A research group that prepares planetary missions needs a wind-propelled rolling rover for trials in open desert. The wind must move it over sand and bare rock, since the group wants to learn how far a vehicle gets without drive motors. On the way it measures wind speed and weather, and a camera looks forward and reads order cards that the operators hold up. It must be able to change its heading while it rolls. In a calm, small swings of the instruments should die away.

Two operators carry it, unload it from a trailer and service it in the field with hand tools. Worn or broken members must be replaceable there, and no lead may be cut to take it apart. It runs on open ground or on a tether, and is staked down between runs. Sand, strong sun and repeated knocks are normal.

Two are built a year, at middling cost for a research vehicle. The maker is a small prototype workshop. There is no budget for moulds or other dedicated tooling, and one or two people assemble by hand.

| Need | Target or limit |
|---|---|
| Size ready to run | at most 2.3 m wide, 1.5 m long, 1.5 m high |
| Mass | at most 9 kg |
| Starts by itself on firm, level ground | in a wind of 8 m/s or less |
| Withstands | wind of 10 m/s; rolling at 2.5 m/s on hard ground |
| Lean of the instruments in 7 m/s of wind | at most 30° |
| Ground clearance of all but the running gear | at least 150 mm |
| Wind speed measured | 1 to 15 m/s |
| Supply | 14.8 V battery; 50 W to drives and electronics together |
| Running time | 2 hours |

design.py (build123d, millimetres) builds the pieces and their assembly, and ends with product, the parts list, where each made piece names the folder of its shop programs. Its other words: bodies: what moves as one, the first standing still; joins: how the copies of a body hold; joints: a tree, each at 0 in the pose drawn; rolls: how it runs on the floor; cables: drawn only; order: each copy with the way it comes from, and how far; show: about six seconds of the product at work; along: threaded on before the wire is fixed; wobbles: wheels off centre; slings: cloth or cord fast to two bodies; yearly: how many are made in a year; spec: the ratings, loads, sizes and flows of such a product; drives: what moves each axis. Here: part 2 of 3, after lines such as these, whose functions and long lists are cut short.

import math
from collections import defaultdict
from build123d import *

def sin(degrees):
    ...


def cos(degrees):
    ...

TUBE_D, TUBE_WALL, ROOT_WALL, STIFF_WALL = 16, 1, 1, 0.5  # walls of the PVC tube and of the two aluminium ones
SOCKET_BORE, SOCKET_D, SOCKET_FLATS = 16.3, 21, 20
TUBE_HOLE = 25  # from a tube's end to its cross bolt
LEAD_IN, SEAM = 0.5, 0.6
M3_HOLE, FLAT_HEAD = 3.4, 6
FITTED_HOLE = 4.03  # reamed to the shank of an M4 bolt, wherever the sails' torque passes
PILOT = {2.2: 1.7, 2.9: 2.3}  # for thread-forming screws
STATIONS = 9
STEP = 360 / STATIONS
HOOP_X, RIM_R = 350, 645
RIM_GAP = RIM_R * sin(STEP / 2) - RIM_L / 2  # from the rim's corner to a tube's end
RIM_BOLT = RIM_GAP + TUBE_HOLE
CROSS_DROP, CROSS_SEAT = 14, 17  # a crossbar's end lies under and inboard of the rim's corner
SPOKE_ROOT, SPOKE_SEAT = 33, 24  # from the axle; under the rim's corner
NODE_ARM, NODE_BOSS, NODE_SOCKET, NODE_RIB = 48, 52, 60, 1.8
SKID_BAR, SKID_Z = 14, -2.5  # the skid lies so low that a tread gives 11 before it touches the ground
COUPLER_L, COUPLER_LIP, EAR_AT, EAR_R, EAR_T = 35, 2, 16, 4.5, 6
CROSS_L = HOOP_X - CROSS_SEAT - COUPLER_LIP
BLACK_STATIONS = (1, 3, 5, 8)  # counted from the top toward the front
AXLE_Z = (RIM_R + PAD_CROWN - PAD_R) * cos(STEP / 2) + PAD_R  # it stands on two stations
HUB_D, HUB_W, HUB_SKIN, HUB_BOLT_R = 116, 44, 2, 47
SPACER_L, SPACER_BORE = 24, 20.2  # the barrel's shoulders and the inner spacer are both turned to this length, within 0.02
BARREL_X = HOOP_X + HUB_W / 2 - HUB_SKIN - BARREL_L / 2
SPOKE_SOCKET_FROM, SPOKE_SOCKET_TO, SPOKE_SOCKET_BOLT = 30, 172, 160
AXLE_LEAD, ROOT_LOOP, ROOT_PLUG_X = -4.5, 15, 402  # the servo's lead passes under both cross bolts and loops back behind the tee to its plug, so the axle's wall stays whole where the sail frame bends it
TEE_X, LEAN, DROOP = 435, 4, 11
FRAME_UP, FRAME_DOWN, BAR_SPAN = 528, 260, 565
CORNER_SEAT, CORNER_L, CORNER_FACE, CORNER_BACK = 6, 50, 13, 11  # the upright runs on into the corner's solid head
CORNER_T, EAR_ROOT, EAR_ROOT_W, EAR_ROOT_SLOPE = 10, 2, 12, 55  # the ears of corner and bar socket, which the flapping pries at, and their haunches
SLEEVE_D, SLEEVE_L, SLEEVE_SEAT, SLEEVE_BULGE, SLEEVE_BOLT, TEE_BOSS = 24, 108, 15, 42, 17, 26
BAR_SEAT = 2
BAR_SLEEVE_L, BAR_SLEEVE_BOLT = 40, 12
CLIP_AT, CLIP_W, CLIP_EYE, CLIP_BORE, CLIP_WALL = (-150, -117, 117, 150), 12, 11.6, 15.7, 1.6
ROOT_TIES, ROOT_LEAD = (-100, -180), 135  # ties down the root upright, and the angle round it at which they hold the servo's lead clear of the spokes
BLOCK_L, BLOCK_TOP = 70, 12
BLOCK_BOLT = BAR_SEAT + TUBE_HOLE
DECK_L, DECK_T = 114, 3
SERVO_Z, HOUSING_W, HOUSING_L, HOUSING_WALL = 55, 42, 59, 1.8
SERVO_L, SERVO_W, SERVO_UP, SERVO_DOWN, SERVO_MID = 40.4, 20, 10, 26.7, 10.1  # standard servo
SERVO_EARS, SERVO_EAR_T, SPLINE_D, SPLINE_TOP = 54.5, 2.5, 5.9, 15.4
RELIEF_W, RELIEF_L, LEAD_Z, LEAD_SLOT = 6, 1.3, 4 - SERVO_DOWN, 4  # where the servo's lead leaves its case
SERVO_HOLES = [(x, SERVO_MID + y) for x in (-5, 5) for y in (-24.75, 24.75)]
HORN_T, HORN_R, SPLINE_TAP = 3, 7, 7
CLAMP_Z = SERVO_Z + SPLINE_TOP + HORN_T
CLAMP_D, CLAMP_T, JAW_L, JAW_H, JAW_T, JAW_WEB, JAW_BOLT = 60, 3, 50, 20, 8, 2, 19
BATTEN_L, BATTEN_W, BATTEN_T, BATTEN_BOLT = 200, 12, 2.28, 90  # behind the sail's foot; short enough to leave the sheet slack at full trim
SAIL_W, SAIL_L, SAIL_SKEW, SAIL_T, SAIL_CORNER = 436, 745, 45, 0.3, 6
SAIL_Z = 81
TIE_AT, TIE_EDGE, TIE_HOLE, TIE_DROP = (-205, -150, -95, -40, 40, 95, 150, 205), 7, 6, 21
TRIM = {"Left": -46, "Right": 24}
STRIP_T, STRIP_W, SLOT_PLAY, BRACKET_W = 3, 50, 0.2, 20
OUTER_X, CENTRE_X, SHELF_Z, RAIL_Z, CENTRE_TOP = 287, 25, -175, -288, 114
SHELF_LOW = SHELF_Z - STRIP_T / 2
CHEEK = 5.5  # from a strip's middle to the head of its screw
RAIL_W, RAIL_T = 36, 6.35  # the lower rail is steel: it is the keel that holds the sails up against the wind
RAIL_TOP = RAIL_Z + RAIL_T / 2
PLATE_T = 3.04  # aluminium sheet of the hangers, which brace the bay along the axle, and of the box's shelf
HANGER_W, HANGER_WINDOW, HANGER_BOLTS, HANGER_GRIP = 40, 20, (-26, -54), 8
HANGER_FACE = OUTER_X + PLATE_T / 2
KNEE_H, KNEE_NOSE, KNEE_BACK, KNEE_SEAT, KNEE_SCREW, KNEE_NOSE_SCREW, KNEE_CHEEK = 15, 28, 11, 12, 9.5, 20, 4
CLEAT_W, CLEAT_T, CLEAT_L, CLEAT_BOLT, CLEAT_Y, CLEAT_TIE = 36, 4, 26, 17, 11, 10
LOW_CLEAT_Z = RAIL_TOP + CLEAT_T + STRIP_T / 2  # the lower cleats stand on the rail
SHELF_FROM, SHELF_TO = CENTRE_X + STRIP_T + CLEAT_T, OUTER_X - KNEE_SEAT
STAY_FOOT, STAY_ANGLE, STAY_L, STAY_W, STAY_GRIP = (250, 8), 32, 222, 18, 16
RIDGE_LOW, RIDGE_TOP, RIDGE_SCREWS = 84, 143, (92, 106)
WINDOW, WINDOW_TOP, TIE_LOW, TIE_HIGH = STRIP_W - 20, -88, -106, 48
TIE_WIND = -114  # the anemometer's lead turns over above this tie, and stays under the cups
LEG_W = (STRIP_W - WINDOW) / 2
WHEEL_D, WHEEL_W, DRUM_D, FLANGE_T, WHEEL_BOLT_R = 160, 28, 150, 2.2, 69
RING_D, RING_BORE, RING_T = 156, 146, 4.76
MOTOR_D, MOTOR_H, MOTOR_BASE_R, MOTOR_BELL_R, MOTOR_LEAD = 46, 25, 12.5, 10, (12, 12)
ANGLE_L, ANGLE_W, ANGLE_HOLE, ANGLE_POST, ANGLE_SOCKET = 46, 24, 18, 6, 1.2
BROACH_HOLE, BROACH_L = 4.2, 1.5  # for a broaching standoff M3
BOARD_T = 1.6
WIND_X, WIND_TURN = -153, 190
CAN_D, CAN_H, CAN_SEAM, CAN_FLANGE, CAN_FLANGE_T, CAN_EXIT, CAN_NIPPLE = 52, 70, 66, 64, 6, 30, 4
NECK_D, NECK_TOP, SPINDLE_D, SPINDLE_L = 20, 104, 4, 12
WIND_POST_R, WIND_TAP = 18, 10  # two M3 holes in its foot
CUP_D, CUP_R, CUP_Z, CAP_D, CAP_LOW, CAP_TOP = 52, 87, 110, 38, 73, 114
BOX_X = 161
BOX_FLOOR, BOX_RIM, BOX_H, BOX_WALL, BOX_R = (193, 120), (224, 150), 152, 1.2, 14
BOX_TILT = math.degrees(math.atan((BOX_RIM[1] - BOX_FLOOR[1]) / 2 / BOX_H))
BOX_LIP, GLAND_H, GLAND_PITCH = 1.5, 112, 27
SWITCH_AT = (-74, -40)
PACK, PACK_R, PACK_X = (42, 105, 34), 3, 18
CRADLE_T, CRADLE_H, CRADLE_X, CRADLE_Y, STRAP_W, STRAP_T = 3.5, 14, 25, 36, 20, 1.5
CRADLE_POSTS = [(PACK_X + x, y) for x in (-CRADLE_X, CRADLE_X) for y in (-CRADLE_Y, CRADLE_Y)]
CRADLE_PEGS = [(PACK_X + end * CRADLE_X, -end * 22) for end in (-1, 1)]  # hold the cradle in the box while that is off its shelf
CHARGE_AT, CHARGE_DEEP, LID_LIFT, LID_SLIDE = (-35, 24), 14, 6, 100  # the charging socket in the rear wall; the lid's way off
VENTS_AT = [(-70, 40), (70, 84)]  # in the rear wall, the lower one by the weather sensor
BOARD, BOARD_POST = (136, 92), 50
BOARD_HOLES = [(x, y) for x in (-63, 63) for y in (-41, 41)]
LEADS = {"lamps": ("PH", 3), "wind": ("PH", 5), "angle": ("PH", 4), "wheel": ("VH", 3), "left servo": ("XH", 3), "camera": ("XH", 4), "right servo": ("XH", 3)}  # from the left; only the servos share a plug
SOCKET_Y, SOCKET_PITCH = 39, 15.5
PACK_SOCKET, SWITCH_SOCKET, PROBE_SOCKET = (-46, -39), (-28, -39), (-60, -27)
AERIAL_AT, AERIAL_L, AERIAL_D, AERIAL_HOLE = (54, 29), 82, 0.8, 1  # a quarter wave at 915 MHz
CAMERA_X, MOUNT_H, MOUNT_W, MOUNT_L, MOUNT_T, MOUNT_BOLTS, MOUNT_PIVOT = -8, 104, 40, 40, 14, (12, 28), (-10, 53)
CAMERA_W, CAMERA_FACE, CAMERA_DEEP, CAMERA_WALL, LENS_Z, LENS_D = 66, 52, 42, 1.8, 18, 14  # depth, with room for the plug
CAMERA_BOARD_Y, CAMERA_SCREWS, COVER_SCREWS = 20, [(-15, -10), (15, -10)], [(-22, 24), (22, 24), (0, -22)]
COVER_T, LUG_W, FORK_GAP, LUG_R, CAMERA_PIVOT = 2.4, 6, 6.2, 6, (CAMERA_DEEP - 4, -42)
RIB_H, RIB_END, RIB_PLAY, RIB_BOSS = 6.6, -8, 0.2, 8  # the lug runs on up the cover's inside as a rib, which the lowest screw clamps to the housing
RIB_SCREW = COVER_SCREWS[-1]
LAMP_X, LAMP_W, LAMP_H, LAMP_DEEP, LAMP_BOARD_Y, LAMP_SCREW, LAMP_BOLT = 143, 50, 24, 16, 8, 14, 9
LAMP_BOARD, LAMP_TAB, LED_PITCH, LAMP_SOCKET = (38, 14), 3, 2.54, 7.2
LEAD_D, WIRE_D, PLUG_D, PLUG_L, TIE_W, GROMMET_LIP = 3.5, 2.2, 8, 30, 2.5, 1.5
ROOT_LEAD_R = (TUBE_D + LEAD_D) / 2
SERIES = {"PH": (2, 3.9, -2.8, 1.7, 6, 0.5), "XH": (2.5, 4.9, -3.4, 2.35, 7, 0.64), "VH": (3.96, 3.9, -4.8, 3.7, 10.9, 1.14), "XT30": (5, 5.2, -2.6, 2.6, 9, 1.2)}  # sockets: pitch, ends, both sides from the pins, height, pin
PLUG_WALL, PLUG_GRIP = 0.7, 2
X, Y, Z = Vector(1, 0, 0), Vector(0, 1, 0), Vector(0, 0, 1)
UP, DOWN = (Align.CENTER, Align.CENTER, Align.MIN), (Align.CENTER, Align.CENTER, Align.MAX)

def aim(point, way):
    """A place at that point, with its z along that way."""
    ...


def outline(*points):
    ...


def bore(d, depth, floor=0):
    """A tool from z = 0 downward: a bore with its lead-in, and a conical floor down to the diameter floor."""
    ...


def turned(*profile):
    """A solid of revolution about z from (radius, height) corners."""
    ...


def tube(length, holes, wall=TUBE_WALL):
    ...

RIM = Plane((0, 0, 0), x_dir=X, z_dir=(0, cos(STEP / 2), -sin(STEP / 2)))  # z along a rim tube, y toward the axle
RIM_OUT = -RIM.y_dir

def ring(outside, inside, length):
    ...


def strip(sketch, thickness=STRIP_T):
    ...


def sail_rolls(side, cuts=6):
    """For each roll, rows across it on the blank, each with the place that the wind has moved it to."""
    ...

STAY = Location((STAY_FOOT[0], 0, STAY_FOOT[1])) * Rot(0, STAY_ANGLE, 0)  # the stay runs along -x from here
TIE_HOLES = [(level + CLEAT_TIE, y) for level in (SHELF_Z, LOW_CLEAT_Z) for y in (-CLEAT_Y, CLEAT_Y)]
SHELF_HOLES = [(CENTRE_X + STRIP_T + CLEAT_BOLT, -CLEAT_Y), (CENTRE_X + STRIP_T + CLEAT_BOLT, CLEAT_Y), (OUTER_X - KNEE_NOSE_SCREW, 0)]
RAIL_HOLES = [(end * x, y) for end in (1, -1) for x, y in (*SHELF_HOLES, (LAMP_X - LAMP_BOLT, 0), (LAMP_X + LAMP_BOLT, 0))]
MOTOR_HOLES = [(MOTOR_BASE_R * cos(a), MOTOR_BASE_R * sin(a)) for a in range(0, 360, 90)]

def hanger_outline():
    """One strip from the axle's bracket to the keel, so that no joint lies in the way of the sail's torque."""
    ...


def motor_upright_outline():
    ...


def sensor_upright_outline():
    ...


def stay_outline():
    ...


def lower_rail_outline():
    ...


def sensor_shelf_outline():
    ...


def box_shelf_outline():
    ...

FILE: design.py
def make_hanger():
    with BuildPart() as hanger:
        extrude(hanger_outline(), amount=PLATE_T)
        with Locations(*[(z, 0) for z in HANGER_BOLTS]):
            Hole(FITTED_HOLE / 2)
    return hanger.part


def make_motor_upright():
    return strip(motor_upright_outline())


def make_sensor_upright():
    return strip(sensor_upright_outline())


def make_stay():
    return strip(stay_outline())


def make_lower_rail():
    """It spans from hanger to hanger, and the centre uprights stand on it."""
    with BuildPart() as rail:
        extrude(lower_rail_outline(), amount=RAIL_T)
        with Locations(*RAIL_HOLES):
            Hole(M3_HOLE / 2)
    return rail.part


def make_sensor_shelf():
    return strip(sensor_shelf_outline())


def make_box_shelf():
    return strip(box_shelf_outline(), PLATE_T)


# ---------------------------------------------------------------- reaction wheel

WHEEL_BOLTS = [(WHEEL_BOLT_R * cos(a), WHEEL_BOLT_R * sin(a)) for a in (0, 120, 240)]


def make_wheel_drum():
    half, r, wall = WHEEL_W / 2, DRUM_D / 2, 1.8
    with BuildPart() as drum:
        add(turned((r - wall, -half), (WHEEL_D / 2, -half), (WHEEL_D / 2, FLANGE_T - half), (r, FLANGE_T - half), (r, half - 6.4), (WHEEL_D / 2, half - 1.4), (WHEEL_D / 2, half), (r - wall, half)))
        with BuildSketch(Plane.XY.offset(-half)):  # spokes
            with PolarLocations(0, 6):
                Rectangle(r - 1, 10, align=(Align.MIN, Align.CENTER))
        extrude(amount=3)
        with BuildSketch(Plane.XY.offset(-half)):
            with PolarLocations(WHEEL_BOLT_R, 6):
                Circle(3.6)
                Rectangle(r - 1 - WHEEL_BOLT_R, 3, align=(Align.MIN, Align.CENTER))
                Circle(PILOT[2.9] / 2, mode=Mode.SUBTRACT)
        extrude(amount=WHEEL_W)
        with PolarLocations(WHEEL_BOLT_R, 6):
            Hole(PILOT[2.9] / 2)
        seat = CENTRE_X - MOTOR_H
        with Locations((0, 0, -half)):
            Cylinder(MOTOR_BELL_R + 4, half + seat, align=UP)  # boss on the motor's bell
        with Locations(aim((0, 0, -half), -Z)):
            add(bore(6.1, 2.5, 4.2), mode=Mode.SUBTRACT)  # the angle sensor's magnet
        with Locations((0, 0, seat)):
            Hole(2.1)  # pilot for the motor's shaft
        with PolarLocations(MOTOR_BELL_R, 4, 45):
            Hole(M3_HOLE / 2)
    return drum.part


def ring_outline(outside, inside, lug):
    with BuildSketch() as sketch:
        Circle(outside / 2)
        Circle(inside / 2, mode=Mode.SUBTRACT)
        with Locations(*WHEEL_BOLTS):
            Circle(lug)
        if corners := [v for v in sketch.vertices() if abs(Vector(v).length - inside / 2) < 0.01]:
            fillet(corners, 3)
    return sketch.sketch


def inertia_ring_outline():
    return ring_outline(RING_D, RING_BORE, 6)


def make_inertia_ring():
    with BuildPart() as part:  # aluminium
        extrude(inertia_ring_outline(), amount=RING_T)
        with Locations(*WHEEL_BOLTS):
            Hole(M3_HOLE / 2)
    return part.part


def make_wheel_flange():
    with BuildPart() as flange:
        extrude(ring_outline(WHEEL_D, RING_BORE - 4, 6), amount=FLANGE_T)
        with Locations(*[(x, y, FLANGE_T) for x, y in WHEEL_BOLTS]):
            CounterSinkHole(M3_HOLE / 2, FLAT_HEAD / 2, counter_sink_angle=90)  # flush heads pass the uprights by 4
    return flange.part


def board(sketch, holes):
    with BuildPart() as part:
        extrude(sketch, amount=BOARD_T)
        for x, y, d in holes:
            with Locations((x, y)):
                Hole(d / 2)
    return part.part


def pin_holes(series, pins, at, along=X):
    pitch, *_, pin = SERIES[series]
    return [(at[0] + step * along.X, at[1] + step * along.Y, round(1.5 * pin, 2)) for step in [(k - (pins - 1) / 2) * pitch for k in range(pins)]]


def rounded(size, r):
    with BuildSketch() as sketch:
        RectangleRounded(*size, r)
    return sketch.sketch


def make_angle_board():
    return board(rounded((ANGLE_L, ANGLE_W), 3), [(-ANGLE_HOLE, 0, BROACH_HOLE), (ANGLE_HOLE, 0, BROACH_HOLE)])


# ---------------------------------------------------------------- box, camera and lamps

REAR_WALL = Location((0, BOX_FLOOR[1] / 2, 0)) * Rot(-BOX_TILT, 0, 0)  # z up the wall, y out of the box
FRONT_WALL = Location((0, -BOX_FLOOR[1] / 2, 0)) * Rot(BOX_TILT, 0, 0)
GLANDS = {lead: REAR_WALL * aim(((k - (len(LEADS) - 1) / 2) * GLAND_PITCH, 0, GLAND_H), Y) for k, lead in enumerate(LEADS)}
VENTS = [REAR_WALL * aim((x, 0, z), Y) for x, z in VENTS_AT]
CHARGE = REAR_WALL * aim((CHARGE_AT[0], 0, CHARGE_AT[1]), Y)
SOCKETS = {lead: ((k - (len(LEADS) - 1) / 2) * SOCKET_PITCH, SOCKET_Y) for k, lead in enumerate(LEADS)}
CONNECTORS = [("XT30", 2, PACK_SOCKET), ("VH", 2, SWITCH_SOCKET), ("XH", 2, PROBE_SOCKET), *[(*size, SOCKETS[lead]) for lead, size in LEADS.items()]]
MOUNT = FRONT_WALL * Pos(CAMERA_X, 0, MOUNT_H)


def box_section(height, inset):
    size = [a + (b - a) * height / BOX_H - 2 * inset for a, b in zip(BOX_FLOOR, BOX_RIM)]
    return Plane.XY.offset(height) * rounded(size, BOX_R - inset)


def make_box():
    with BuildPart() as box:
        loft([box_section(0, 0), box_section(BOX_H, 0)])
        extrude(box_section(BOX_H, -BOX_LIP), amount=-2)
        loft([box_section(BOX_WALL, BOX_WALL), box_section(BOX_H, BOX_WALL)], mode=Mode.SUBTRACT)
        with Locations(*BOARD_HOLES, *CRADLE_POSTS, *CRADLE_PEGS, *[MOUNT * aim((0, 0, z), Y) for z in MOUNT_BOLTS]):
            Hole(M3_HOLE / 2, 3)
        with Locations(*GLANDS.values(), *VENTS, CHARGE):
            Hole(6.1, 3)  # glands, vents and charging socket M12
    return box.part


def make_box_lid():
    with BuildPart() as lid:
        with Locations((0, 0, BOX_WALL)):
            add(extrude(box_section(BOX_H, -BOX_LIP - BOX_WALL), amount=-5.2, mode=Mode.PRIVATE))
        extrude(box_section(BOX_H, -BOX_LIP), amount=-2, mode=Mode.SUBTRACT)
        extrude(box_section(BOX_H, 0.5 - BOX_LIP), amount=-5, mode=Mode.SUBTRACT)  # leaves a bead that snaps under the rim
        with Locations((*SWITCH_AT, BOX_H)):
            Hole(10)
    return lid.part


def make_pack_cradle():
    """The pack is charged where it lies; a worn one lifts out once the controller is unplugged and unscrewed."""
    wide, long, _ = PACK
    boss, stop_w, stop_t, stop_y = 7, 24, 3, long / 2 + 2
    with BuildPart() as cradle:
        with BuildSketch(Plane((PACK_X, 0, 0))):
            Rectangle(wide, 2 * CRADLE_Y)
            Rectangle(stop_w, 2 * stop_y + stop_t)
            with Locations((0, -CRADLE_Y), (0, CRADLE_Y)):
                SlotCenterToCenter(2 * CRADLE_X, boss)
            with Locations(*[((x - PACK_X) / 2, y) for x, y in CRADLE_PEGS]):
                SlotCenterToCenter(CRADLE_X, boss)
        extrude(amount=CRADLE_T)
        with Locations((PACK_X, -stop_y), (PACK_X, stop_y)):
            Box(stop_w, stop_t, CRADLE_H, align=UP)
        with Locations((PACK_X, 0)):
            Box(wide, STRAP_W + 1, CRADLE_T / 2, align=UP, mode=Mode.SUBTRACT)  # the strap's way
        with Locations(*CRADLE_POSTS, *CRADLE_PEGS):
            Cylinder(boss / 2, CRADLE_H, align=UP)
            Hole(PILOT[2.9] / 2, 11)
    return cradle.part


def make_controller_board():
    return board(rounded(BOARD, 3), [(x, y, 3.2) for x, y in BOARD_HOLES] + [(*AERIAL_AT, AERIAL_HOLE)] + [hole for each in CONNECTORS for hole in pin_holes(*each)])


def make_camera_mount():
    half, fork, (y, z) = MOUNT_W / 2, LUG_W / 2 + 4, MOUNT_PIVOT
    with BuildPart() as mount:
        with BuildSketch(Plane.XZ):
            Polygon((7 - half, 0), (half - 7, 0), (half, 7), (half, MOUNT_L - 12), (half - 5, MOUNT_L), (5 - half, MOUNT_L), (-half, MOUNT_L - 12), (-half, 7), align=None)
        extrude(amount=MOUNT_T)
        with BuildSketch(Plane.YZ):  # fork for the camera's lug
            Polygon((-MOUNT_T, MOUNT_L), (y + LUG_R, MOUNT_L), (y + LUG_R, z), (y - LUG_R, z), (y - LUG_R, MOUNT_L + 4), align=None)
            with Locations((y, z)):
                Circle(LUG_R)
                Circle(M3_HOLE / 2, mode=Mode.SUBTRACT)
        extrude(amount=fork, both=True)
        with Locations((0, y, MOUNT_L)):
            Box(FORK_GAP, MOUNT_W, MOUNT_W, align=UP, mode=Mode.SUBTRACT)
        with Locations(*[aim((0, -MOUNT_T, h), -Y) for h in MOUNT_BOLTS]):
            CounterBoreHole(M3_HOLE / 2, 3.1, MOUNT_T - 9)
    return mount.part


def shield(width, low, corner):
    top = CAMERA_W / 2
    with BuildSketch() as sketch:
        Polygon((-width / 2, top), (-width / 2, low + corner), (corner - width / 2, low), (width / 2 - corner, low), (width / 2, low + corner), (width / 2, top), align=None)
    return sketch.sketch


def make_camera_housing():
    low, wall, bevel = -CAMERA_W / 2, CAMERA_WALL, 9
    with BuildPart() as housing:
        loft([Plane.XZ * shield(CAMERA_FACE, low + 6, 10), Plane.XZ.offset(-bevel) * shield(CAMERA_W, low, 13)])
        extrude(Plane.XZ.offset(-bevel) * shield(CAMERA_W, low, 13), amount=bevel - CAMERA_DEEP)
        with BuildPart(mode=Mode.SUBTRACT):
            loft([Plane.XZ.offset(-wall) * shield(CAMERA_FACE - wall, low + 7, 9.5), Plane.XZ.offset(-bevel - 0.6) * shield(CAMERA_W - 2 * wall, low + wall, 12)])
            extrude(Plane.XZ.offset(-bevel - 0.6) * shield(CAMERA_W - 2 * wall, low + wall, 12), amount=-CAMERA_DEEP)
            split(bisect_by=Plane.XY.offset(CAMERA_W / 2 - wall), keep=Keep.BOTTOM)
        with Locations(aim((0, CAMERA_DEEP, low + wall / 2), Y)):  # notch for the cover's rib
            Box(LUG_W + 2 * RIB_PLAY, wall, RIB_H + RIB_PLAY, align=DOWN, mode=Mode.SUBTRACT)
        for points, top, d, deep in ((COVER_SCREWS[:-1], CAMERA_DEEP, 2.9, 9), ([RIB_SCREW], CAMERA_DEEP - RIB_H, 2.9, 9), (CAMERA_SCREWS, CAMERA_BOARD_Y, 2.2, 7)):  # bosses
            with Locations(*[aim((x, top, z), Y) for x, z in points]):
                Cylinder(d + 0.4, top - 1, align=DOWN)
                Hole(PILOT[d] / 2, deep)
        with Locations(aim((0, 0, LENS_Z), Y)):
            Hole(LENS_D / 2 + 0.3, bevel)
    return housing.part


def make_camera_cover():
    back, rib, under, (y, z) = CAMERA_DEEP + COVER_T, CAMERA_DEEP - RIB_H, -CAMERA_W / 2 - 0.3, CAMERA_PIVOT
    with BuildPart() as cover:
        extrude(Plane.XZ.offset(-CAMERA_DEEP) * shield(CAMERA_W, -CAMERA_W / 2, 13), amount=-COVER_T)
        with BuildSketch(Plane.YZ):  # lug and rib
            Polygon((back, RIB_END), (CAMERA_DEEP, RIB_END), (rib, RIB_SCREW[1] + RIB_BOSS / 2), (rib, under), (y - LUG_R, under), (y - LUG_R, z), (y + 3.5, z - LUG_R + 1), (back, z - 3), align=None)
            with Locations((y, z)):
                Circle(LUG_R)
                Circle(M3_HOLE / 2, mode=Mode.SUBTRACT)
        extrude(amount=LUG_W / 2, both=True)
        with Locations(aim((RIB_SCREW[0], rib, RIB_SCREW[1]), Y)):
            Cylinder(RIB_BOSS / 2, RIB_H, align=UP)
        with Locations(*[aim((x, back, h), Y) for x, h in COVER_SCREWS]):
            Hole(M3_HOLE / 2, COVER_T + RIB_H)
        with Locations(aim((0, back, 0), Y)):
            Hole(3, COVER_T)
    return cover.part


def make_lamp_housing():
    low = -LAMP_H / 2
    with BuildPart() as housing:
        with BuildSketch(Plane.XZ):
            SlotOverall(LAMP_W, LAMP_H)
        extrude(amount=-LAMP_DEEP)
        chamfer(housing.faces().sort_by(Axis.Y)[0].edges(), 1.2)
        with BuildSketch(Plane.XZ.offset(-2)):
            SlotOverall(LAMP_W - 4, LAMP_H - 2 * LAMP_TAB)
        extrude(amount=-LAMP_DEEP, mode=Mode.SUBTRACT)
        with Locations((0, LAMP_DEEP, low)):  # tab under the rail
            Box(LAMP_W - LAMP_H, STRIP_W / 2 + 6, LAMP_TAB, align=(Align.CENTER, Align.MIN, Align.MIN))
        with Locations(*[(x, LAMP_DEEP + STRIP_W / 2, low) for x in (-LAMP_BOLT, LAMP_BOLT)]):
            Hole(M3_HOLE / 2, LAMP_TAB)
        with Locations(*[aim((x, LAMP_BOARD_Y, 0), Y) for x in (-LAMP_SCREW, LAMP_SCREW)]):
            Cylinder(2.7, LAMP_BOARD_Y - 1, align=DOWN)
            Hole(PILOT[2.2] / 2, LAMP_BOARD_Y - 1.5)
        with Locations(aim((0, 0, 0), Y)):
            Hole(2.7, 3)
    return housing.part


def make_lamp_board():
    holes = [hole for end in (-1, 1) for hole in [(end * LAMP_SCREW, 0, 2.4), (end * LED_PITCH / 2, 0, 0.9), *pin_holes("PH", 3, (end * LAMP_SOCKET, 0), Y)]]
    return board(rounded(LAMP_BOARD, 3), holes)


# ---------------------------------------------------------------- bought parts

CAP_HEADS, NUTS, PAN_HEADS = {3: (5.5, 3, 2.5), 4: (7, 4, 3)}, {3: (5.5, 2.4, 4), 4: (7, 3.2, 5)}, {2.2: (4.2, 1.8), 2.9: (5.5, 2.4)}


def hexagon(flats):
    with BuildSketch() as sketch:
        RegularPolygon(flats / 2, 6, major_radius=False)
    return sketch.sketch


def make_cap_screw(d, length):
    head, high, key = CAP_HEADS[d]
    with BuildPart() as screw:
        add(turned((0, -length), (d / 2, -length), (d / 2, 0), (head / 2, 0), (head / 2, high), (0, high)))
        extrude(Plane.XY.offset(high) * hexagon(key), amount=-high / 2, mode=Mode.SUBTRACT)
    return screw.part


def make_button_screw(length):
    with BuildPart() as screw:
        add(turned((0, -length), (1.5, -length), (1.5, 0), (2.85, 0), (2.85, 0.3), (2.3, 1.1), (1.3, 1.65), (0, 1.65)))
        extrude(Plane.XY.offset(1.65) * hexagon(2), amount=-1.1, mode=Mode.SUBTRACT)
    return screw.part


def make_tapping_screw(d, length):
    head, high = PAN_HEADS[d]
    with BuildPart() as screw:
        add(turned((0, -length), (0.1 * d, -length), (d / 2, 0.8 * d - length), (d / 2, 0), (head / 2, 0), (head / 2, 0.55 * high), (head / 3, high), (0, high)))
        with Locations(Location((0, 0, high)), Location((0, 0, high), (0, 0, 90))):
            Box(head / 2, d / 5, high, mode=Mode.SUBTRACT)
    return screw.part


def make_countersunk_screw(d, length):
    with BuildPart() as screw:
        add(turned((0, -length), (0.1, -length), (d / 2, 1.2 * d - length), (d / 2, (d - FLAT_HEAD) / 2), (FLAT_HEAD / 2, 0), (0, 0)))
        with Locations(Location(), Rot(0, 0, 90)):
            Box(FLAT_HEAD / 2, d / 5, 0.8 * d, mode=Mode.SUBTRACT)
    return screw.part


def make_set_screw():
    with BuildPart() as screw:
        add(turned((0, -6), (1.5, -6), (2, -5.5), (2, 0), (0, 0)))
        extrude(hexagon(2), amount=-2.3, mode=Mode.SUBTRACT)
    return screw.part


def make_nut(d):
    flats, high, top = NUTS[d]
    with BuildPart() as nut:
        extrude(hexagon(flats), amount=high)
        Cylinder(flats / 2 - 0.2, top, align=UP)
        Hole(d / 2)
    return nut.part


def make_standoff(length):
    with BuildPart() as post:
        extrude(hexagon(5.5), amount=length)
        with Locations((0, 0, 0), (0, 0, length)):
            Hole(1.5, 8)
    return post.part


def make_angle_post():
    knurl = BROACH_HOLE / 2 + 0.04  # its teeth cut a further 0.2 into the board
    return turned((1.5, -ANGLE_POST), (2.8, -ANGLE_POST), (2.8, 0), (knurl, 0), (knurl, BROACH_L), (1.5, BROACH_L))


def make_disc(d, high):
    with BuildPart() as disc:
        Cylinder(d / 2, high, align=UP)
    return disc.part


def make_wind_can():
    r = CAN_D / 2
    with BuildPart() as can:
        add(turned((0, 0), (CAN_FLANGE / 2, 0), (CAN_FLANGE / 2, CAN_FLANGE_T - 2), (r, CAN_FLANGE_T), (r, CAN_SEAM - SEAM), (r - SEAM, CAN_SEAM), (r, CAN_SEAM + SEAM), (r, CAN_H - 1), (r - 1, CAN_H),
                   (NECK_D / 2, CAN_H), (NECK_D / 2, NECK_TOP), (0, NECK_TOP)))
        with Locations(aim((0, 0, CAN_EXIT), X)):
            Cylinder(LEAD_D, r + CAN_NIPPLE, align=UP)  # the lead's nipple
        with Locations((0, 0, NECK_TOP)):
            Hole(SPINDLE_D / 2 + 0.05, SPINDLE_L + 0.1)
        with Locations((0, -WIND_POST_R), (0, WIND_POST_R)):
            Hole(1.5, WIND_TAP)
    return can.part

def make_cup_rotor():
    r, spindle = CAP_D / 2, SPINDLE_D / 2
    with BuildPart() as cup:
        Sphere(CUP_D / 2)
        Sphere(CUP_D / 2 - 1.2, mode=Mode.SUBTRACT)
        split(bisect_by=Plane.XY)
    with BuildPart() as rotor:
        with PolarLocations(0, 3):
            with Locations((r - 1, 0, CUP_Z)):
                Box(CUP_R - CUP_D / 2 - r + 2, 4, 5, align=(Align.MIN, Align.MIN, Align.CENTER))
            with Locations(aim((CUP_R, 0, CUP_Z), Y)):
                add(cup.part)
        add(turned((0, NECK_TOP - SPINDLE_L), (spindle, NECK_TOP - SPINDLE_L), (spindle, CAP_TOP - 4), (r - 1.5, CAP_TOP - 4), (r - 1.5, CAP_LOW), (r, CAP_LOW), (r, CAP_TOP - 1), (r - 1, CAP_TOP), (0, CAP_TOP)))  # the skirt sheds rain from the neck
    return rotor.part


def make_grommet(panel):
    return turned((1.8, GROMMET_LIP), (4.5, GROMMET_LIP), (4.5, 0), (3, 0), (3, -panel), (4.5, -panel), (4.5, -panel - GROMMET_LIP), (1.8, -panel - GROMMET_LIP))


def make_gland():
    with BuildPart() as gland:
        add(turned((0, -8), (6, -8), (6, 0), (7.5, 0), (7.5, 1), (6.2, 1), (6.2, 14), (7, 14), (6.5, 18), (4.5, 21), (0, 21)))
        extrude(Plane.XY.offset(1) * hexagon(15), amount=4)
        extrude(Plane.XY.offset(6) * hexagon(15), amount=8)
        Hole(2.2)
    return gland.part


def make_vent():
    with BuildPart() as vent:
        Cylinder(6, 8, align=DOWN)
        extrude(hexagon(15), amount=5)
        Hole(4)  # a fine screen spans the bore
    return vent.part


def make_charge_socket():
    with BuildPart() as socket:  # with its dust cap on
        add(turned((0, -CHARGE_DEEP), (4.5, -CHARGE_DEEP), (4.5, -8), (6, -8), (6, 0), (7.5, 0), (7.5, 2), (6.5, 2), (6.5, 5), (5.5, 6), (0, 6)))
    return socket.part


def make_gland_nut():
    with BuildPart() as nut:
        extrude(hexagon(17), amount=5)
        Hole(6)
    return nut.part


def spline_section():
    """The servo's 25 teeth."""
    return outline(*[((r := SPLINE_D / 2 - 0.25 * (k % 2)) * cos(7.2 * k), r * sin(7.2 * k)) for k in range(50)])


def make_servo_case():
    with BuildPart() as case:
        with BuildSketch(Plane.XY.offset(-SERVO_DOWN)):
            with Locations((0, SERVO_MID)):
                RectangleRounded(SERVO_W, SERVO_L, 1)
        extrude(amount=SERVO_DOWN + SERVO_UP)
        with BuildSketch():
            with Locations((0, SERVO_MID)):
                RectangleRounded(SERVO_W, SERVO_EARS, 1.6)
            with Locations(*SERVO_HOLES):
                Circle(2.2, mode=Mode.SUBTRACT)
        extrude(amount=SERVO_EAR_T)
        with BuildSketch(Plane.XY.offset(SERVO_UP)):
            Circle(6.5)
            with Locations((0, 8)):
                Circle(5)
        extrude(amount=1.6)
        with Locations((0, SERVO_MID - SERVO_L / 2, LEAD_Z)):
            Box(RELIEF_W, 2 * RELIEF_L, LEAD_D + 1)  # strain relief
        with Locations((0, 0, SERVO_UP)):
            Hole(SPLINE_D / 2 + 0.05, 3)
    return case.part


def make_servo_output():
    with BuildPart() as output:
        with Locations((0, 0, SERVO_UP - 3)):
            Cylinder(SPLINE_D / 2, 5, align=UP)
        extrude(Plane.XY.offset(SERVO_UP + 2) * spline_section(), amount=SPLINE_TOP - SERVO_UP - 2)
        with Locations((0, 0, SPLINE_TOP)):
            Hole(1.5, SPLINE_TAP)
    return output.part


def make_servo_horn():
    with BuildPart() as horn:
        add(turned((1.6, HORN_T), (10, HORN_T), (10, 0), (4.5, 0), (4.5, -3.2), (1.6, -3.2)))
        extrude(spline_section(), amount=-4, mode=Mode.SUBTRACT)
        with PolarLocations(HORN_R, 4):
            Hole(1.5)
    return horn.part


def tube_tie(eye, low):
    """Round a tube, and round an eye of that radius that lies so low under its axis."""
    with BuildPart() as tie:
        with BuildSketch(Plane.YZ):
            for grow, mode in ((1, Mode.ADD), (0, Mode.SUBTRACT)):
                big, small = TUBE_D / 2 + grow, eye + grow
                slope = math.degrees(math.asin((big - small) / low))
                Circle(big, mode=mode)
                with Locations((0, -low)):
                    Circle(small, mode=mode)
                Polygon((-big * cos(slope), -big * sin(slope)), (-small * cos(slope), -low - small * sin(slope)), (small * cos(slope), -low - small * sin(slope)), (big * cos(slope), -big * sin(slope)), align=None, mode=mode)
        extrude(amount=TIE_W / 2, both=True)
        with Locations((0, 0, TUBE_D / 2 + 0.3)):
            Box(4.7, 5, 3.6, align=UP)
    return tie.part


def make_sail_tie():
    return tube_tie(2, TIE_DROP - 4.45)


def make_root_tie():
    return tube_tie(LEAD_D / 2, ROOT_LEAD_R)


def make_motor_stator():
    with BuildPart() as stator:
        add(turned((4.05, 0), (20, 0), (20, 5), (8, 5), (8, 7), (19.7, 7), (19.7, 18), (4.05, 18)))
        with PolarLocations(17, 12):
            with Locations((0, 0, 7)):
                Box(12, 1.6, 11, align=UP, mode=Mode.SUBTRACT)
        with Locations(*MOTOR_HOLES):
            Hole(1.5, 5)
    return stator.part


def make_motor_rotor():
    with BuildPart() as rotor:
        add(turned((0, 1), (4, 1), (4, MOTOR_H - 5.5), (20.2, MOTOR_H - 5.5), (20.2, 5.6), (MOTOR_D / 2, 5.6), (MOTOR_D / 2, MOTOR_H - 1), (MOTOR_D / 2 - 1, MOTOR_H), (2, MOTOR_H), (2, MOTOR_H + 3), (0, MOTOR_H + 3)))
        with PolarLocations(MOTOR_BELL_R, 4, 45):
            with Locations((0, 0, MOTOR_H)):
                Hole(1.5, 5)
    return rotor.part


def make_pack():
    with BuildPart() as pack:
        Box(*PACK, align=UP)
        fillet(pack.edges().filter_by(Axis.Y), PACK_R)
    return pack.part


def make_pack_strap():
    wide, _, high = PACK
    with BuildPart() as strap:
        for grow, mode in ((STRAP_T, Mode.ADD), (0, Mode.SUBTRACT)):
            with BuildSketch(Plane.XZ) as loop:
                Polygon((-wide / 2, -CRADLE_T / 2), (wide / 2, -CRADLE_T / 2), (wide / 2, high), (-wide / 2, high), align=None)
                fillet(loop.vertices().group_by(Axis.Y)[-1], PACK_R)
                if grow:
                    offset(amount=grow)
            extrude(amount=STRAP_W / 2, both=True, mode=mode)
    return strap.part


def make_switch():
    with BuildPart() as switch:
        add(turned((0, -14), (9.85, -14), (9.85, -BOX_WALL - 3), (10.5, -BOX_WALL), (9.85, -BOX_WALL), (9.85, 0), (11.5, 0), (11.5, 1.2), (10.5, 2), (8.3, 2), (7.5, 4.5), (0, 4.5)))
        with Locations((0, -3.5, -14), (0, 3.5, -14)):
            Box(4.8, 0.8, 8, align=DOWN)
    return switch.part


def make_camera_module():
    with BuildPart() as camera:
        with BuildSketch(Plane.XZ.offset(-CAMERA_BOARD_Y)):
            with Locations((0, LENS_Z - 11)):
                RectangleRounded(36, 45, 2)
            with Locations(*CAMERA_SCREWS):
                Circle(1.25, mode=Mode.SUBTRACT)
        extrude(amount=-BOARD_T)
        with Locations(aim((0, CAMERA_BOARD_Y, LENS_Z), -Y)):
            Box(17, 17, 8, align=UP)
            Cylinder(LENS_D / 2, CAMERA_BOARD_Y + 1, align=UP)  # M12 lens
        with Locations(aim((0, -1, LENS_Z), -Y)):
            Hole(4.5, 1.5)
        with Locations(aim((0, CAMERA_BOARD_Y + BOARD_T, 0), Y)):
            add(make_socket("PH", 4, tails=0))
    return camera.part


def make_led():
    with BuildPart() as led:
        Cylinder(2.9, 1, align=UP)
        Cylinder(2.5, 8.6, align=UP)
        fillet(led.edges().sort_by(Axis.Z)[-1], 2.4)
        with Locations((-LED_PITCH / 2, 0), (LED_PITCH / 2, 0)):
            Box(0.5, 0.5, 4, align=DOWN)
    return led.part


def make_aerial():
    with BuildPart() as aerial:
        Cylinder(AERIAL_D, AERIAL_L, align=UP)  # in its sleeve
        Cylinder(AERIAL_D / 2, 2 * BOARD_T, align=DOWN)
    return aerial.part


def make_lead_plug():
    half, r = PLUG_L / 2, LEAD_D / 2
    grip, body = PLUG_D / 2, PLUG_D / 2 - 0.6
    return turned((r, -half), (r + 0.8, -half), (body, 8 - half), (body, -4), (grip, -4), (grip, 4), (body, 4), (body, half - 8), (r + 0.8, half), (r, half))


def plug_section(series, pins, inset, key=0):
    pitch, ends, front, back, *_ = SERIES[series]
    with BuildSketch() as section:
        with Locations((0, (front + back) / 2)):
            Rectangle((pins - 1) * pitch + ends - 2 * inset, back - front - 2 * inset)
        if key:
            with Locations((0, front)):
                Rectangle(key, 2, align=(Align.CENTER, Align.MIN))
    return section.sketch


def make_socket(series, pins, tails=3.4):
    pitch, *_, high, pin = SERIES[series]
    with BuildPart() as socket:
        extrude(plug_section(series, pins, 0), amount=high)
        extrude(Plane.XY.offset(1) * plug_section(series, pins, PLUG_WALL, key=1.4), amount=high, mode=Mode.SUBTRACT)
        with Locations((0, 0, -tails)):
            with GridLocations(pitch, 0, pins, 1):
                Box(pin, pin, tails + high - 1, align=UP)
    return socket.part


def make_plug(series, pins):
    pitch, *_, high, pin = SERIES[series]
    with BuildPart() as plug:
        extrude(Plane.XY.offset(1) * plug_section(series, pins, PLUG_WALL + 0.05, key=1.2), amount=high)
        extrude(Plane.XY.offset(high + 1) * plug_section(series, pins, 0), amount=PLUG_GRIP - 1)
        with GridLocations(pitch, 0, pins, 1):
            Box(pin, pin, high, align=UP, mode=Mode.SUBTRACT)
    return plug.part


def make_strip_tie(width, abreast=1, deep=1):
    with BuildPart() as tie:  # round a strip and the leads under it
        for grow, mode in ((1, Mode.ADD), (0, Mode.SUBTRACT)):
            with BuildSketch(Plane.YZ):
                half, top, leads, low = width / 2, STRIP_T / 2, abreast * LEAD_D / 2, -STRIP_T / 2 - deep * LEAD_D
                Polygon((-half, top), (-half, -top), (-leads, low), (leads, low), (half, -top), (half, top), align=None)
                if grow:
                    offset(amount=grow)
            extrude(amount=TIE_W / 2, both=True, mode=mode)
        with Locations((0, width / 2 + 0.3, 0)):
            Box(4.7, 3.6, 5, align=(Align.CENTER, Align.MIN, Align.CENTER))
    return tie.part


def make_relief_tie():
    with BuildPart() as tie:
        add(ring(LEAD_D + 2, LEAD_D, TIE_W))
        with BuildSketch(Plane.YZ):  # its head
            with Locations((LEAD_D / 2 + 2.7, TIE_W - 2.35)):
                Rectangle(3.6, 4.7)
                Rectangle(1.6, TIE_W + 0.2, mode=Mode.SUBTRACT)
        extrude(amount=2, both=True)
    return tie.part


# ---------------------------------------------------------------- where each copy goes, in the order of assembly

PLACES, BODIES, JOINS = defaultdict(list), defaultdict(list), []
MIDDLE = Pos(0, 0, AXLE_Z)
SIDES = {"Right": MIDDLE, "Left": MIDDLE * Rot(0, 0, 180)}
ALONG_X = Rot(0, 90, 0)  # lays a piece's z along x, and its x downward


def point(place, *at):
    return [round(v, 3) for v in (place * Pos(*at)).position]


def way_of(place, way=Z):
    return [round(v, 5) + 0.0 for v in (place * Pos(way)).position - place.position]


class Bench:
    """Puts copies in place one after another, and keeps the steps."""

    def __init__(self, body):
        self.body, self.steps = body, []

    def name(self, piece, place, body=None):
        PLACES[piece].append(place)
        BODIES[body or self.body].append(copy := f"{piece}-{len(PLACES[piece])}")
        return copy

    def put(self, piece, place, way=Z, travel=40, body=None, before=None):
        """way: where the copy comes from, in its own coordinates; before: the move that brings it in line."""
        copy = self.name(piece, place, body)
        step = {"path": [way_of(place, way * travel), way_of(place, before)]} if before else {"from": way_of(place, way), "travel": travel}
        if self.steps and self.steps[-1] == {"put": self.steps[-1].get("put"), **step} and self.steps[-1]["put"][0].startswith(piece + "-"):
            self.steps[-1]["put"].append(copy)
        else:
            self.steps.append({"put": [copy], **step})
        return copy

    def unit(self, parts, place, way=Z, travel=40):
        """A bought unit: (piece, body) for each of its parts."""
        copies = [self.name(piece, place, body) for piece, body in parts]
        self.steps.append({"put": copies, "from": way_of(place, way), "travel": travel})
        return copies

    def screws(self, piece, heads, body=None, before=None):
        return [self.put(piece, head, Z, float(piece.split("x")[-1]) + 3, body, before) for head in heads]

    def bolts(self, d, length, heads, grip, body=None, kind="Screw", before=None):
        self.screws(f"{kind} M{d}x{length}", heads, body, before)
        for head in heads:
            self.put(f"Lock nut M{d}", head * Pos(0, 0, -grip) * Rot(180, 0, 0), Z, length - grip + 2, body, before)

    def socket(self, size, place, board):
        JOINS.append([self.put(f"Socket {size}", place, travel=15), board, "solder"])

    def grommet(self, piece, place, panel):
        """With a tie round the lead behind it, which takes a pull off the plug."""
        self.put(piece, place, travel=8)
        tie = self.name("Relief tie", place * Pos(0, 0, -panel - GROMMET_LIP - TIE_W))
        self.steps.append({"put": [tie], "in_place": "tied"})  # drawn tight before the housing is shut

    def bond(self, tube, *sockets):
        """Acrylic adhesive fills the sockets' play, so that they take torque and bending on their whole face."""
        JOINS.extend([tube, each, "glue"] for each in sockets)

    def cross_bolts(self, places, body=None):
        """Through a socket's flats, as shear pins: the lock nuts are only run up snug. Each place lies on the tube's axis, with z toward the head."""
        self.bolts(3, 25, [place * Pos(0, 0, SOCKET_FLATS / 2) for place in places], SOCKET_FLATS, body)

    def take(self, name, other, way=None, travel=None, path=None):
        self.steps += [{"group": name, "steps": other.steps}, {"put": ["@" + name], **({"path": path} if path else {"from": way, "travel": travel})}]


def hoop(side):
    """A hub with its bearings, nine spokes, the rim and half of each crossbar."""
    bench, centre = Bench("cage"), SIDES[side] * Pos(HOOP_X, 0, 0)
    rays = [centre * Rot(STEP * k * (1 if side == "Right" else -1), 0, 0) for k in range(STATIONS)]
    corners = [ray * Pos(0, 0, RIM_R) for ray in rays]
    hub = centre * Pos(HUB_W / 2, 0, 0) * Rot(0, -90, 0)
    seats = SIDES[side] * Pos(BARREL_X, 0, 0) * ALONG_X
    barrel = bench.put("Hub barrel", seats)
    rings = [("Hub bearing outer ring", "cage"), ("Hub bearing inner ring", "bay")]
    JOINS.append([bench.unit(rings, seats * Pos(0, 0, SPACER_L / 2))[0], barrel, "press"])
    bench.put("Inner spacer", seats * Pos(0, 0, -SPACER_L / 2), -Z, body="bay")
    JOINS.append([bench.unit(rings, seats * Rot(180, 0, 0) * Pos(0, 0, SPACER_L / 2))[0], barrel, "press"])
    bench.bond(barrel, bench.put("Hub", hub, -Z))
    for ray in rays:
        bench.put("Spoke socket", ray * Pos(0, 0, SPOKE_SOCKET_FROM), -X)
    bench.bond(barrel, bench.put("Hub", hub * Pos(0, 0, HUB_W) * Rot(180, 0, 0), -Z))
    for ray in rays:
        bench.put("Spoke", ray * Pos(0, 0, SPOKE_ROOT), travel=SPOKE_SOCKET_TO)
    bench.bolts(3, 50, [ray * aim((-HUB_W / 2, 0, HUB_BOLT_R), -X) for ray in rays], HUB_W)
    bench.cross_bolts([ray * aim((0, 0, SPOKE_SOCKET_BOLT), -X) for ray in rays])
    for at in corners:
        bench.put("Node", at, travel=NODE_SOCKET)
    bench.cross_bolts([at * aim((0, 0, -SPOKE_SEAT - TUBE_HOLE), Y) for at in corners])
    for at in corners:
        bench.put("Rim tube", at * Location(RIM.offset(RIM_GAP)) * Rot(0, 0, -90), X)
    for at in corners:
        bench.put("Side skid", at * Pos(0, 0, SKID_Z))
    pads = [bench.put("Ground pad", at) for at in corners]
    for at, pad in zip(corners, pads):
        JOINS.append([bench.put("Pad tread", at), pad, "glue"])
    for at in corners:
        bench.cross_bolts([at * Rot(0, 0, turn) * aim(RIM.z_dir * RIM_BOLT, RIM_OUT) for turn in (0, 180)])
    middles = [at * Pos(-HOOP_X, 0, -CROSS_DROP) * ALONG_X for at in corners]
    bars = [bench.put("Crossbar half", middle * Pos(0, 0, COUPLER_LIP), -Z, NODE_BOSS) for middle in middles]
    bench.cross_bolts([middle * aim((0, 0, COUPLER_LIP + CROSS_L - TUBE_HOLE), X) for middle in middles])
    for k, middle in enumerate(middles):
        bench.bond(bars[k], bench.put("Black coupler half" if k in BLACK_STATIONS else "Orange coupler half", middle, -Z))
    return bench, [middle * Pos(0, y, EAR_T) for middle in middles for y in (-EAR_AT, EAR_AT)]


def half_bay(side):
    """Three strips and a stay between their brackets."""
    bench, base, right = Bench("bay"), SIDES[side], side == "Right"
    upright = lambda x: base * Pos(x + STRIP_T, 0, 0) * Rot(0, -90, 0)  # a strip's x points up
    bench.put("Motor upright" if right else "Sensor upright", upright(CENTRE_X))
    bench.put("Ridge bracket", base, X)
    bench.screws("Tapping screw 2.9x13", [base * aim((CENTRE_X, 0, z), -X) for z in RIDGE_SCREWS])
    bench.put("Stay", base * STAY * Pos(0, 0, -STRIP_T / 2), X)
    bench.put("Axle bracket", base, Vector(way_of(STAY, X)))
    bench.screws("Tapping screw 2.9x16", [base * STAY * Pos(x, 0, CHEEK) for x in (-STAY_GRIP / 2, STAY_GRIP / 2 - STAY_L)])
    bench.put("Hanger", base * Pos(HANGER_FACE, 0, 0) * Rot(0, -90, 0), -X)
    bench.bolts(4, 20, [base * aim((HANGER_FACE - PLATE_T, 0, z), -X) for z in HANGER_BOLTS], HANGER_GRIP + PLATE_T)  # heads inboard, clear of the box's lid
    bench.put("Corner bracket", base * Pos(OUTER_X, 0, SHELF_Z), -X)
    corner_plate(bench, side, SHELF_Z)
    bench.put("Box shelf" if right else "Sensor shelf", base * Pos(0, 0, SHELF_LOW), Y, 100)
    bench.screws("Tapping screw 2.9x16", [base * aim((*SHELF_HOLES[2], SHELF_Z - CHEEK), -Z)])
    bench.put("Centre cleat", base * Pos(CENTRE_X + STRIP_T, 0, SHELF_Z), Y, 100)
    shelf = PLATE_T if right else STRIP_T
    bench.bolts(3, 12, [base * Pos(x, y, SHELF_LOW + shelf) for x, y in SHELF_HOLES[:2]], shelf + CLEAT_T)
    return bench


def corner_plate(bench, side, level):
    bench.put("Corner plate", SIDES[side] * Pos(OUTER_X, 0, level), X)
    bench.screws("Tapping screw 2.9x16", [SIDES[side] * aim((OUTER_X + CHEEK, 0, level + z), X) for z in (-KNEE_SCREW, KNEE_SCREW)])


def tie_upright(bench, side):
    """Screws a centre upright and its two cleats to the standoffs."""
    bench.put("Centre cleat", SIDES[side] * Pos(CENTRE_X + STRIP_T, 0, LOW_CLEAT_Z), X)
    bench.screws("Screw M3x12", [SIDES[side] * aim((SHELF_FROM, y, z), X) for z, y in TIE_HOLES])


def keel():
    """The steel rail with a bracket on each end."""
    bench, cheek = Bench("bay"), RAIL_T / 2 + KNEE_CHEEK
    bench.put("Lower rail", MIDDLE * Pos(0, 0, RAIL_TOP - RAIL_T))
    for base in SIDES.values():
        bench.put("Rail bracket", base * Pos(OUTER_X, 0, RAIL_Z), X)
        bench.bolts(3, 20, [base * Pos(*SHELF_HOLES[2], RAIL_Z + cheek)], 2 * cheek)
    return bench


WHEEL = MIDDLE * Rot(0, -90, 0) * Rot(180, 0, 0)  # z along x, x up
MOTOR = WHEEL * Pos(0, 0, CENTRE_X) * Rot(180, 0, 0)
ANGLE_BOARD = WHEEL * Pos(0, 0, ANGLE_POST - CENTRE_X)
ANGLE_PLUG = ANGLE_BOARD * aim((0, ANGLE_SOCKET, 0), -Z)


def reaction_wheel():
    bench = Bench("wheel")
    bench.put("Wheel drum", WHEEL)
    JOINS.append([bench.put("Wheel magnet", WHEEL * Pos(0, 0, -WHEEL_W / 2), -Z), "Wheel drum-1", "glue"])
    for face in (WHEEL, WHEEL * Rot(0, 180, 0)):
        bench.put("Inertia ring", face * Pos(0, 0, WHEEL_W / 2))
        bench.put("Wheel flange", face * Pos(0, 0, WHEEL_W / 2 + RING_T))
        bench.screws("Countersunk screw 3x16", [face * Pos(x, y, WHEEL_W / 2 + RING_T + FLANGE_T) for x, y in WHEEL_BOLTS])
    bench.unit([("Wheel motor stator", "bay"), ("Wheel motor rotor", "wheel")], MOTOR, -Z)
    bench.screws("Button screw M3x18", [WHEEL * Rot(0, 0, a) * aim((MOTOR_BELL_R, 0, -WHEEL_W / 2), -Z) for a in range(45, 360, 90)])
    return bench


WIND = MIDDLE * Pos(WIND_X, 0, SHELF_LOW + STRIP_T)


BOX = MIDDLE * Pos(BOX_X, 0, SHELF_LOW + PLATE_T)
CONTROLLER = BOX * Pos(0, 0, BOX_WALL + BOARD_POST)
CAMERA = Pos((BOX * MOUNT * Pos(0, *MOUNT_PIVOT)).position) * Pos(0, -CAMERA_PIVOT[0], -CAMERA_PIVOT[1])
CAMERA_PLUG = CAMERA * aim((0, CAMERA_BOARD_Y + BOARD_T, 0), Y)
SWITCH = BOX * Pos(*SWITCH_AT, BOX_H + BOX_WALL)


def camera():
    bench = Bench("bay")
    bench.put("Camera housing", CAMERA)
    bench.put("Camera module", CAMERA, Y)
    bench.screws("Tapping screw 2.2x6.5", [CAMERA * aim((x, CAMERA_BOARD_Y + BOARD_T, z), Y) for x, z in CAMERA_SCREWS])
    bench.put("Plug PH 4", CAMERA_PLUG, travel=25)
    bench.put("Camera cover", CAMERA, Y)
    *upper, lowest = [CAMERA * aim((x, CAMERA_DEEP + COVER_T, z), Y) for x, z in COVER_SCREWS]
    bench.screws("Tapping screw 2.9x9.5", upper)
    bench.screws("Tapping screw 2.9x16", [lowest])
    bench.grommet("Camera grommet", CAMERA * aim((0, CAMERA_DEEP + COVER_T, 0), Y), COVER_T)
    return bench


def electronics_box():
    """All that is in the box is screwed to its floor while it is open on the bench."""
    bench, controller = Bench("bay"), Bench("bay")
    bench.put("Box", BOX)
    for gland in GLANDS.values():
        bench.put("Gland", BOX * gland, travel=12)
    for vent in VENTS:
        bench.put("Vent", BOX * vent, travel=12)
    bench.put("Charge socket", BOX * CHARGE, travel=CHARGE_DEEP + 4)
    for gland in (*GLANDS.values(), *VENTS, CHARGE):
        bench.put("Gland nut", BOX * gland * Pos(0, 0, -BOX_WALL) * Rot(180, 0, 0), travel=CHARGE_DEEP + 2, before=Y * BOX_H)
    bench.put("Camera mount", BOX * MOUNT, -Y)
    bench.bolts(3, 16, [BOX * MOUNT * aim((0, -9, z), -Y) for z in MOUNT_BOLTS], 9 + BOX_WALL)
    cradle, pack = bench.put("Pack cradle", BOX * Pos(0, 0, BOX_WALL), travel=BOX_H), BOX * Pos(PACK_X, 0, BOX_WALL + CRADLE_T)
    bench.screws("Tapping screw 2.9x9.5", [BOX * aim((x, y, 0), -Z) for x, y in CRADLE_PEGS])
    bench.put("Battery", pack, travel=BOX_H)
    JOINS.append([strap := bench.name("Pack strap", pack), cradle, "tie"])
    bench.steps.append({"put": [strap], "in_place": "tied"})
    plate = controller.put("Controller board", CONTROLLER)
    JOINS.append([controller.put("Aerial", CONTROLLER * Pos(*AERIAL_AT, BOARD_T), travel=6), plate, "solder"])
    for series, pins, at in CONNECTORS:
        controller.socket(f"{series} {pins}", CONTROLLER * Pos(*at, BOARD_T), plate)
    for x, y in BOARD_HOLES:
        bench.put("Standoff", BOX * Pos(x, y, BOX_WALL), travel=BOX_H)
        bench.screws("Screw M3x6", [BOX * aim((x, y, 0), -Z)])
    bench.take("controller", controller, [0, 0, 1], BOX_H)
    bench.screws("Screw M3x6", [CONTROLLER * Pos(x, y, BOARD_T) for x, y in BOARD_HOLES])
    for series, pins, at in CONNECTORS:
        bench.put(f"Plug {series} {pins}", CONTROLLER * Pos(*at, BOARD_T), travel=BOX_H)
    bench.take("camera", camera(), [0, 0, 1], 30)
    bench.bolts(3, 20, [CAMERA * aim((-LUG_W / 2 - 4, *CAMERA_PIVOT), -X)], LUG_W + 8)
    JOINS.append(["Camera mount-1", "Camera cover-1", "clamp"])
    return bench


def box_lid():
    bench = Bench("bay")
    JOINS.append([bench.put("Box lid", BOX), "Box-1", "snap"])
    JOINS.append([bench.put("Main switch", SWITCH, travel=25), "Box lid-1", "snap"])
    return bench


LAMPS = {colour: MIDDLE * Pos(x, -STRIP_W / 2 - LAMP_DEEP, RAIL_TOP - RAIL_T - LAMP_TAB + LAMP_H / 2) for colour, x in (("Blue", -LAMP_X), ("Red", LAMP_X))}


def lamp_plug(colour, end):
    return LAMPS[colour] * Location(Plane((end * LAMP_SOCKET, LAMP_BOARD_Y + BOARD_T, 0), x_dir=Z, z_dir=Y))


def lamp(colour):
    bench, face = Bench("bay"), LAMPS[colour] * aim((0, LAMP_BOARD_Y + BOARD_T, 0), -Y)
    plate = bench.put("Lamp board", face)
    JOINS.append([bench.put(f"{colour} LED", face * Pos(0, 0, BOARD_T), travel=6), plate, "solder"])
    for end in (1, -1):
        bench.socket("PH 3", lamp_plug(colour, end), plate)
    bench.put(f"{colour} lamp housing", LAMPS[colour], -Y, 50)
    bench.screws("Tapping screw 2.2x6.5", [face * aim((x, 0, 0), -Z) for x in (-LAMP_SCREW, LAMP_SCREW)])
    for end in (1, -1) if colour == "Blue" else (1,):
        bench.put("Plug PH 3", lamp_plug(colour, end), travel=20)
    return bench


def along_bar(at):
    return Pos(at.position) * Rot(0, DROOP, 0)


INNER = Pos(TEE_X, 0, 0) * Rot(0, LEAN, 0)  # z up the inner upright
OUTER = along_bar(INNER) * Pos(BAR_SPAN, 0, 0) * Rot(0, LEAN - DROOP, 0)
TOP_BAR, BOTTOM_BAR = (along_bar(INNER * Pos(0, 0, z)) * Pos(BAR_SPAN / 2, 0, 0) for z in (FRAME_UP, -FRAME_DOWN))
ENDS = (Location(), Rot(0, 0, 180))
FEET = {side: base * BOTTOM_BAR * Rot(0, 0, TRIM[side]) for side, base in SIDES.items()}
CLAMPS = {side: foot * ENDS[side == "Right"] for side, foot in FEET.items()}  # both jaws stand in front of their sails


def upright(place, inner):
    bench, flips = Bench("bay"), (Location(), Rot(180, 0, 0))
    if inner:
        middles = [bench.put("Root tee", place)] * 2
    else:
        middles = [bench.put("Upright sleeve", place * flip) for flip in flips]
        bench.bolts(3, 18, [place * Pos(x, 0, EAR_T) for x in (-SLEEVE_BOLT, SLEEVE_BOLT)], 2 * EAR_T)
    for half, flip, middle, length, acute in zip(("Upper", "Lower"), flips, middles, (FRAME_UP, FRAME_DOWN), (inner, not inner)):
        post = bench.put(f"{half} root upright" if inner else f"{half} upright", place * flip * Pos(0, 0, SLEEVE_SEAT), travel=SLEEVE_L / 2)
        bench.bond(post, middle, bench.put("Acute corner" if acute else "Obtuse corner", place * flip * ENDS[not inner] * Pos(0, 0, length) * Rot(180, 0, 0), -Z, CORNER_L))
        bench.cross_bolts([place * flip * aim((0, 0, z), Y) for z in (SLEEVE_SEAT + TUBE_HOLE, length - CORNER_SEAT - TUBE_HOLE)])
    return bench


def bar(place, joiner, half):
    """Two half bars in their joiner, with a flanged socket at each end."""
    bench = Bench("bay")
    middle = bench.put(joiner, place * ALONG_X)
    for end in ENDS:
        length = bench.put(half, place * end * ALONG_X * Pos(0, 0, BAR_SEAT))
        bench.bond(length, middle, bench.put("Bar socket", place * end * Pos(BAR_SPAN / 2 - CORNER_FACE, 0, 0) * Rot(0, -90, 0), -Z))
    return bench


def trim_unit(side):
    bench, base, foot = Bench("bay"), SIDES[side] * BOTTOM_BAR, f"{side.lower()} foot"
    turn = FEET[side]
    bench.put("Servo housing", base * Pos(0, 0, BLOCK_TOP + DECK_T))
    bench.unit([("Servo case", "bay"), ("Servo output", foot)], base * Pos(0, 0, SERVO_Z))
    PLACES["Servo output"][-1] = turn * Pos(0, 0, SERVO_Z)
    bench.screws("Tapping screw 2.9x13", [base * Pos(x, y, SERVO_Z + SERVO_EAR_T) for x, y in SERVO_HOLES])
    bench.put("Servo deck", base * Pos(0, 0, BLOCK_TOP), -Z)
    bench.screws("Tapping screw 2.9x13", [base * aim((x, y, BLOCK_TOP), -Z) for x, y in SERVO_HOLES])
    bench.put("Servo horn", turn * Pos(0, 0, SERVO_Z + SPLINE_TOP), body=foot)
    bench.screws("Button screw M3x8", [turn * Pos(0, 0, CLAMP_Z)], foot)
    return bench


def sail_frame(side):
    bench, base, name = Bench("bay"), SIDES[side], side.lower()
    top, bottom, foot = base * TOP_BAR, base * BOTTOM_BAR, f"{name} foot"
    top_bar, bottom_bar = bar(top, "Dark bar sleeve" if side == "Right" else "Orange bar sleeve", "Top bar half"), bar(bottom, "Bar block", "Bottom bar half")
    top_bar.bolts(3, 25, [top * aim((x, 0, -SOCKET_FLATS / 2), -Z) for x in (-BAR_SLEEVE_BOLT, BAR_SLEEVE_BOLT)], SOCKET_FLATS)
    bottom_bar.take(f"{name} trim unit", trim_unit(side), way_of(bottom), 30)
    bottom_bar.bolts(3, 30, [bottom * Pos(x, 0, BLOCK_TOP + DECK_T) for x in (-BLOCK_BOLT, BLOCK_BOLT)], BLOCK_TOP + DECK_T + SOCKET_FLATS / 2)
    turn = CLAMPS[side] * Pos(0, 0, CLAMP_Z)
    bottom_bar.put("Foot clamp", turn, body=foot)
    bottom_bar.screws("Button screw M3x6", [turn * Pos(x, 0, CLAMP_T) for x in (-HORN_R, HORN_R)], foot)
    for x in CLIP_AT:
        JOINS.append([bottom_bar.put("Cable clip", bottom * Pos(x, 0, 0) * ALONG_X, X, 20), f"Bottom bar half-{len(PLACES['Bottom bar half']) - (x > 0)}", "clamp"])
    ears = lambda bars, end: [place * end * aim((BAR_SPAN / 2 - CORNER_FACE + CORNER_T, y, 0), X) for place in bars for y in (-EAR_AT, EAR_AT)]
    bench.steps += upright(base * INNER, True).steps
    for label, made, place in (("top bar", top_bar, top), ("bottom bar", bottom_bar, bottom)):
        bench.take(f"{name} {label}", made, way_of(place, X), 30)
    bench.bolts(3, 25, ears((top, bottom), ENDS[1]), 2 * CORNER_T)
    bench.take(f"{name} outer upright", upright(base * OUTER, False), way_of(top, X), 30)
    bench.bolts(3, 25, ears((top, bottom), ENDS[0]), 2 * CORNER_T)
    return bench

def hoist(bench, side):
    """Clamps a sail's foot and ties its head to the top bar."""
    foot, top = f"{side.lower()} foot", SIDES[side] * TOP_BAR
    place, batten = FEET[side] * Pos(0, 0, SAIL_Z), CLAMPS[side] * aim((0, -SAIL_T / 2, SAIL_Z + JAW_H / 2), -Y)
    bench.put(f"{side} sail", place, Y if side == "Right" else -Y, 60)
    bench.put("Foot batten", batten, travel=10, body=foot)
    bench.bolts(3, 16, [batten * Pos(x, 0, BATTEN_T) for x in (-JAW_BOLT, JAW_BOLT)], BATTEN_T + SAIL_T + JAW_T, foot)
    bench.bolts(3, 8, [batten * aim((x, 0, -SAIL_T), -Z) for x in (-BATTEN_BOLT, BATTEN_BOLT)], SAIL_T + BATTEN_T, foot, "Button screw")
    head, ties = top.inverse() * place * sail_rolls(side)[-1][-1][1], []
    for x in TIE_AT:
        hole = (head * Pos(x - SAIL_SKEW, 0, SAIL_L - TIE_EDGE)).position
        ties.append(tie := bench.name("Sail tie", top * Pos(hole.X, 0, 0) * Rot(math.degrees(math.atan2(hole.Y, -hole.Z)), 0, 0)))
        JOINS.append([tie, f"Top bar half-{2 * list(SIDES).index(side) + 1 + (hole.X < 0)}", "tie"])
    bench.steps.append({"put": ties, "in_place": "tied"})


ROOT_PLUG = aim((ROOT_PLUG_X, 2 * ROOT_LOOP, AXLE_LEAD - ROOT_LOOP - PLUG_L / 2), -Z) * Rot(0, 0, 90)
ROOT_TIE_PLACES = [INNER * Pos(0, 0, z) * Rot(0, 0, ROOT_LEAD) * Rot(0, -90, 0) for z in ROOT_TIES]  # x up the upright, z away from the lead
STAY_PLUG = MIDDLE * aim((62, 6, 62), (-0.6, 0.1, -0.8))
UPRIGHT_X, LEG_Y = CENTRE_X + STRIP_T / 2, (STRIP_W - LEG_W) / 2
UPRIGHT_TIES = [("Bundle tie", "Motor", TIE_LOW), ("Bundle tie", "Sensor", TIE_WIND), ("Pair tie", "Sensor", -TIE_HIGH), ("Upright tie", "Sensor", TIE_HIGH)]  # on the rear legs, with the leads on the side away from the wheel
OUTWARD = {"Motor": 1, "Sensor": -1}
LAMP_PLUG = MIDDLE * aim((-44, 0, -222), (-0.7, 0.1, -0.6))
BOX_PLUGS = {"right servo": MIDDLE * aim((276, 106, -58), (1, -0.6, 0.2)), "left servo": MIDDLE * aim((124, 122, -42), -X), "wind": MIDDLE * aim((78, 124, -88), -X)}  # behind the box
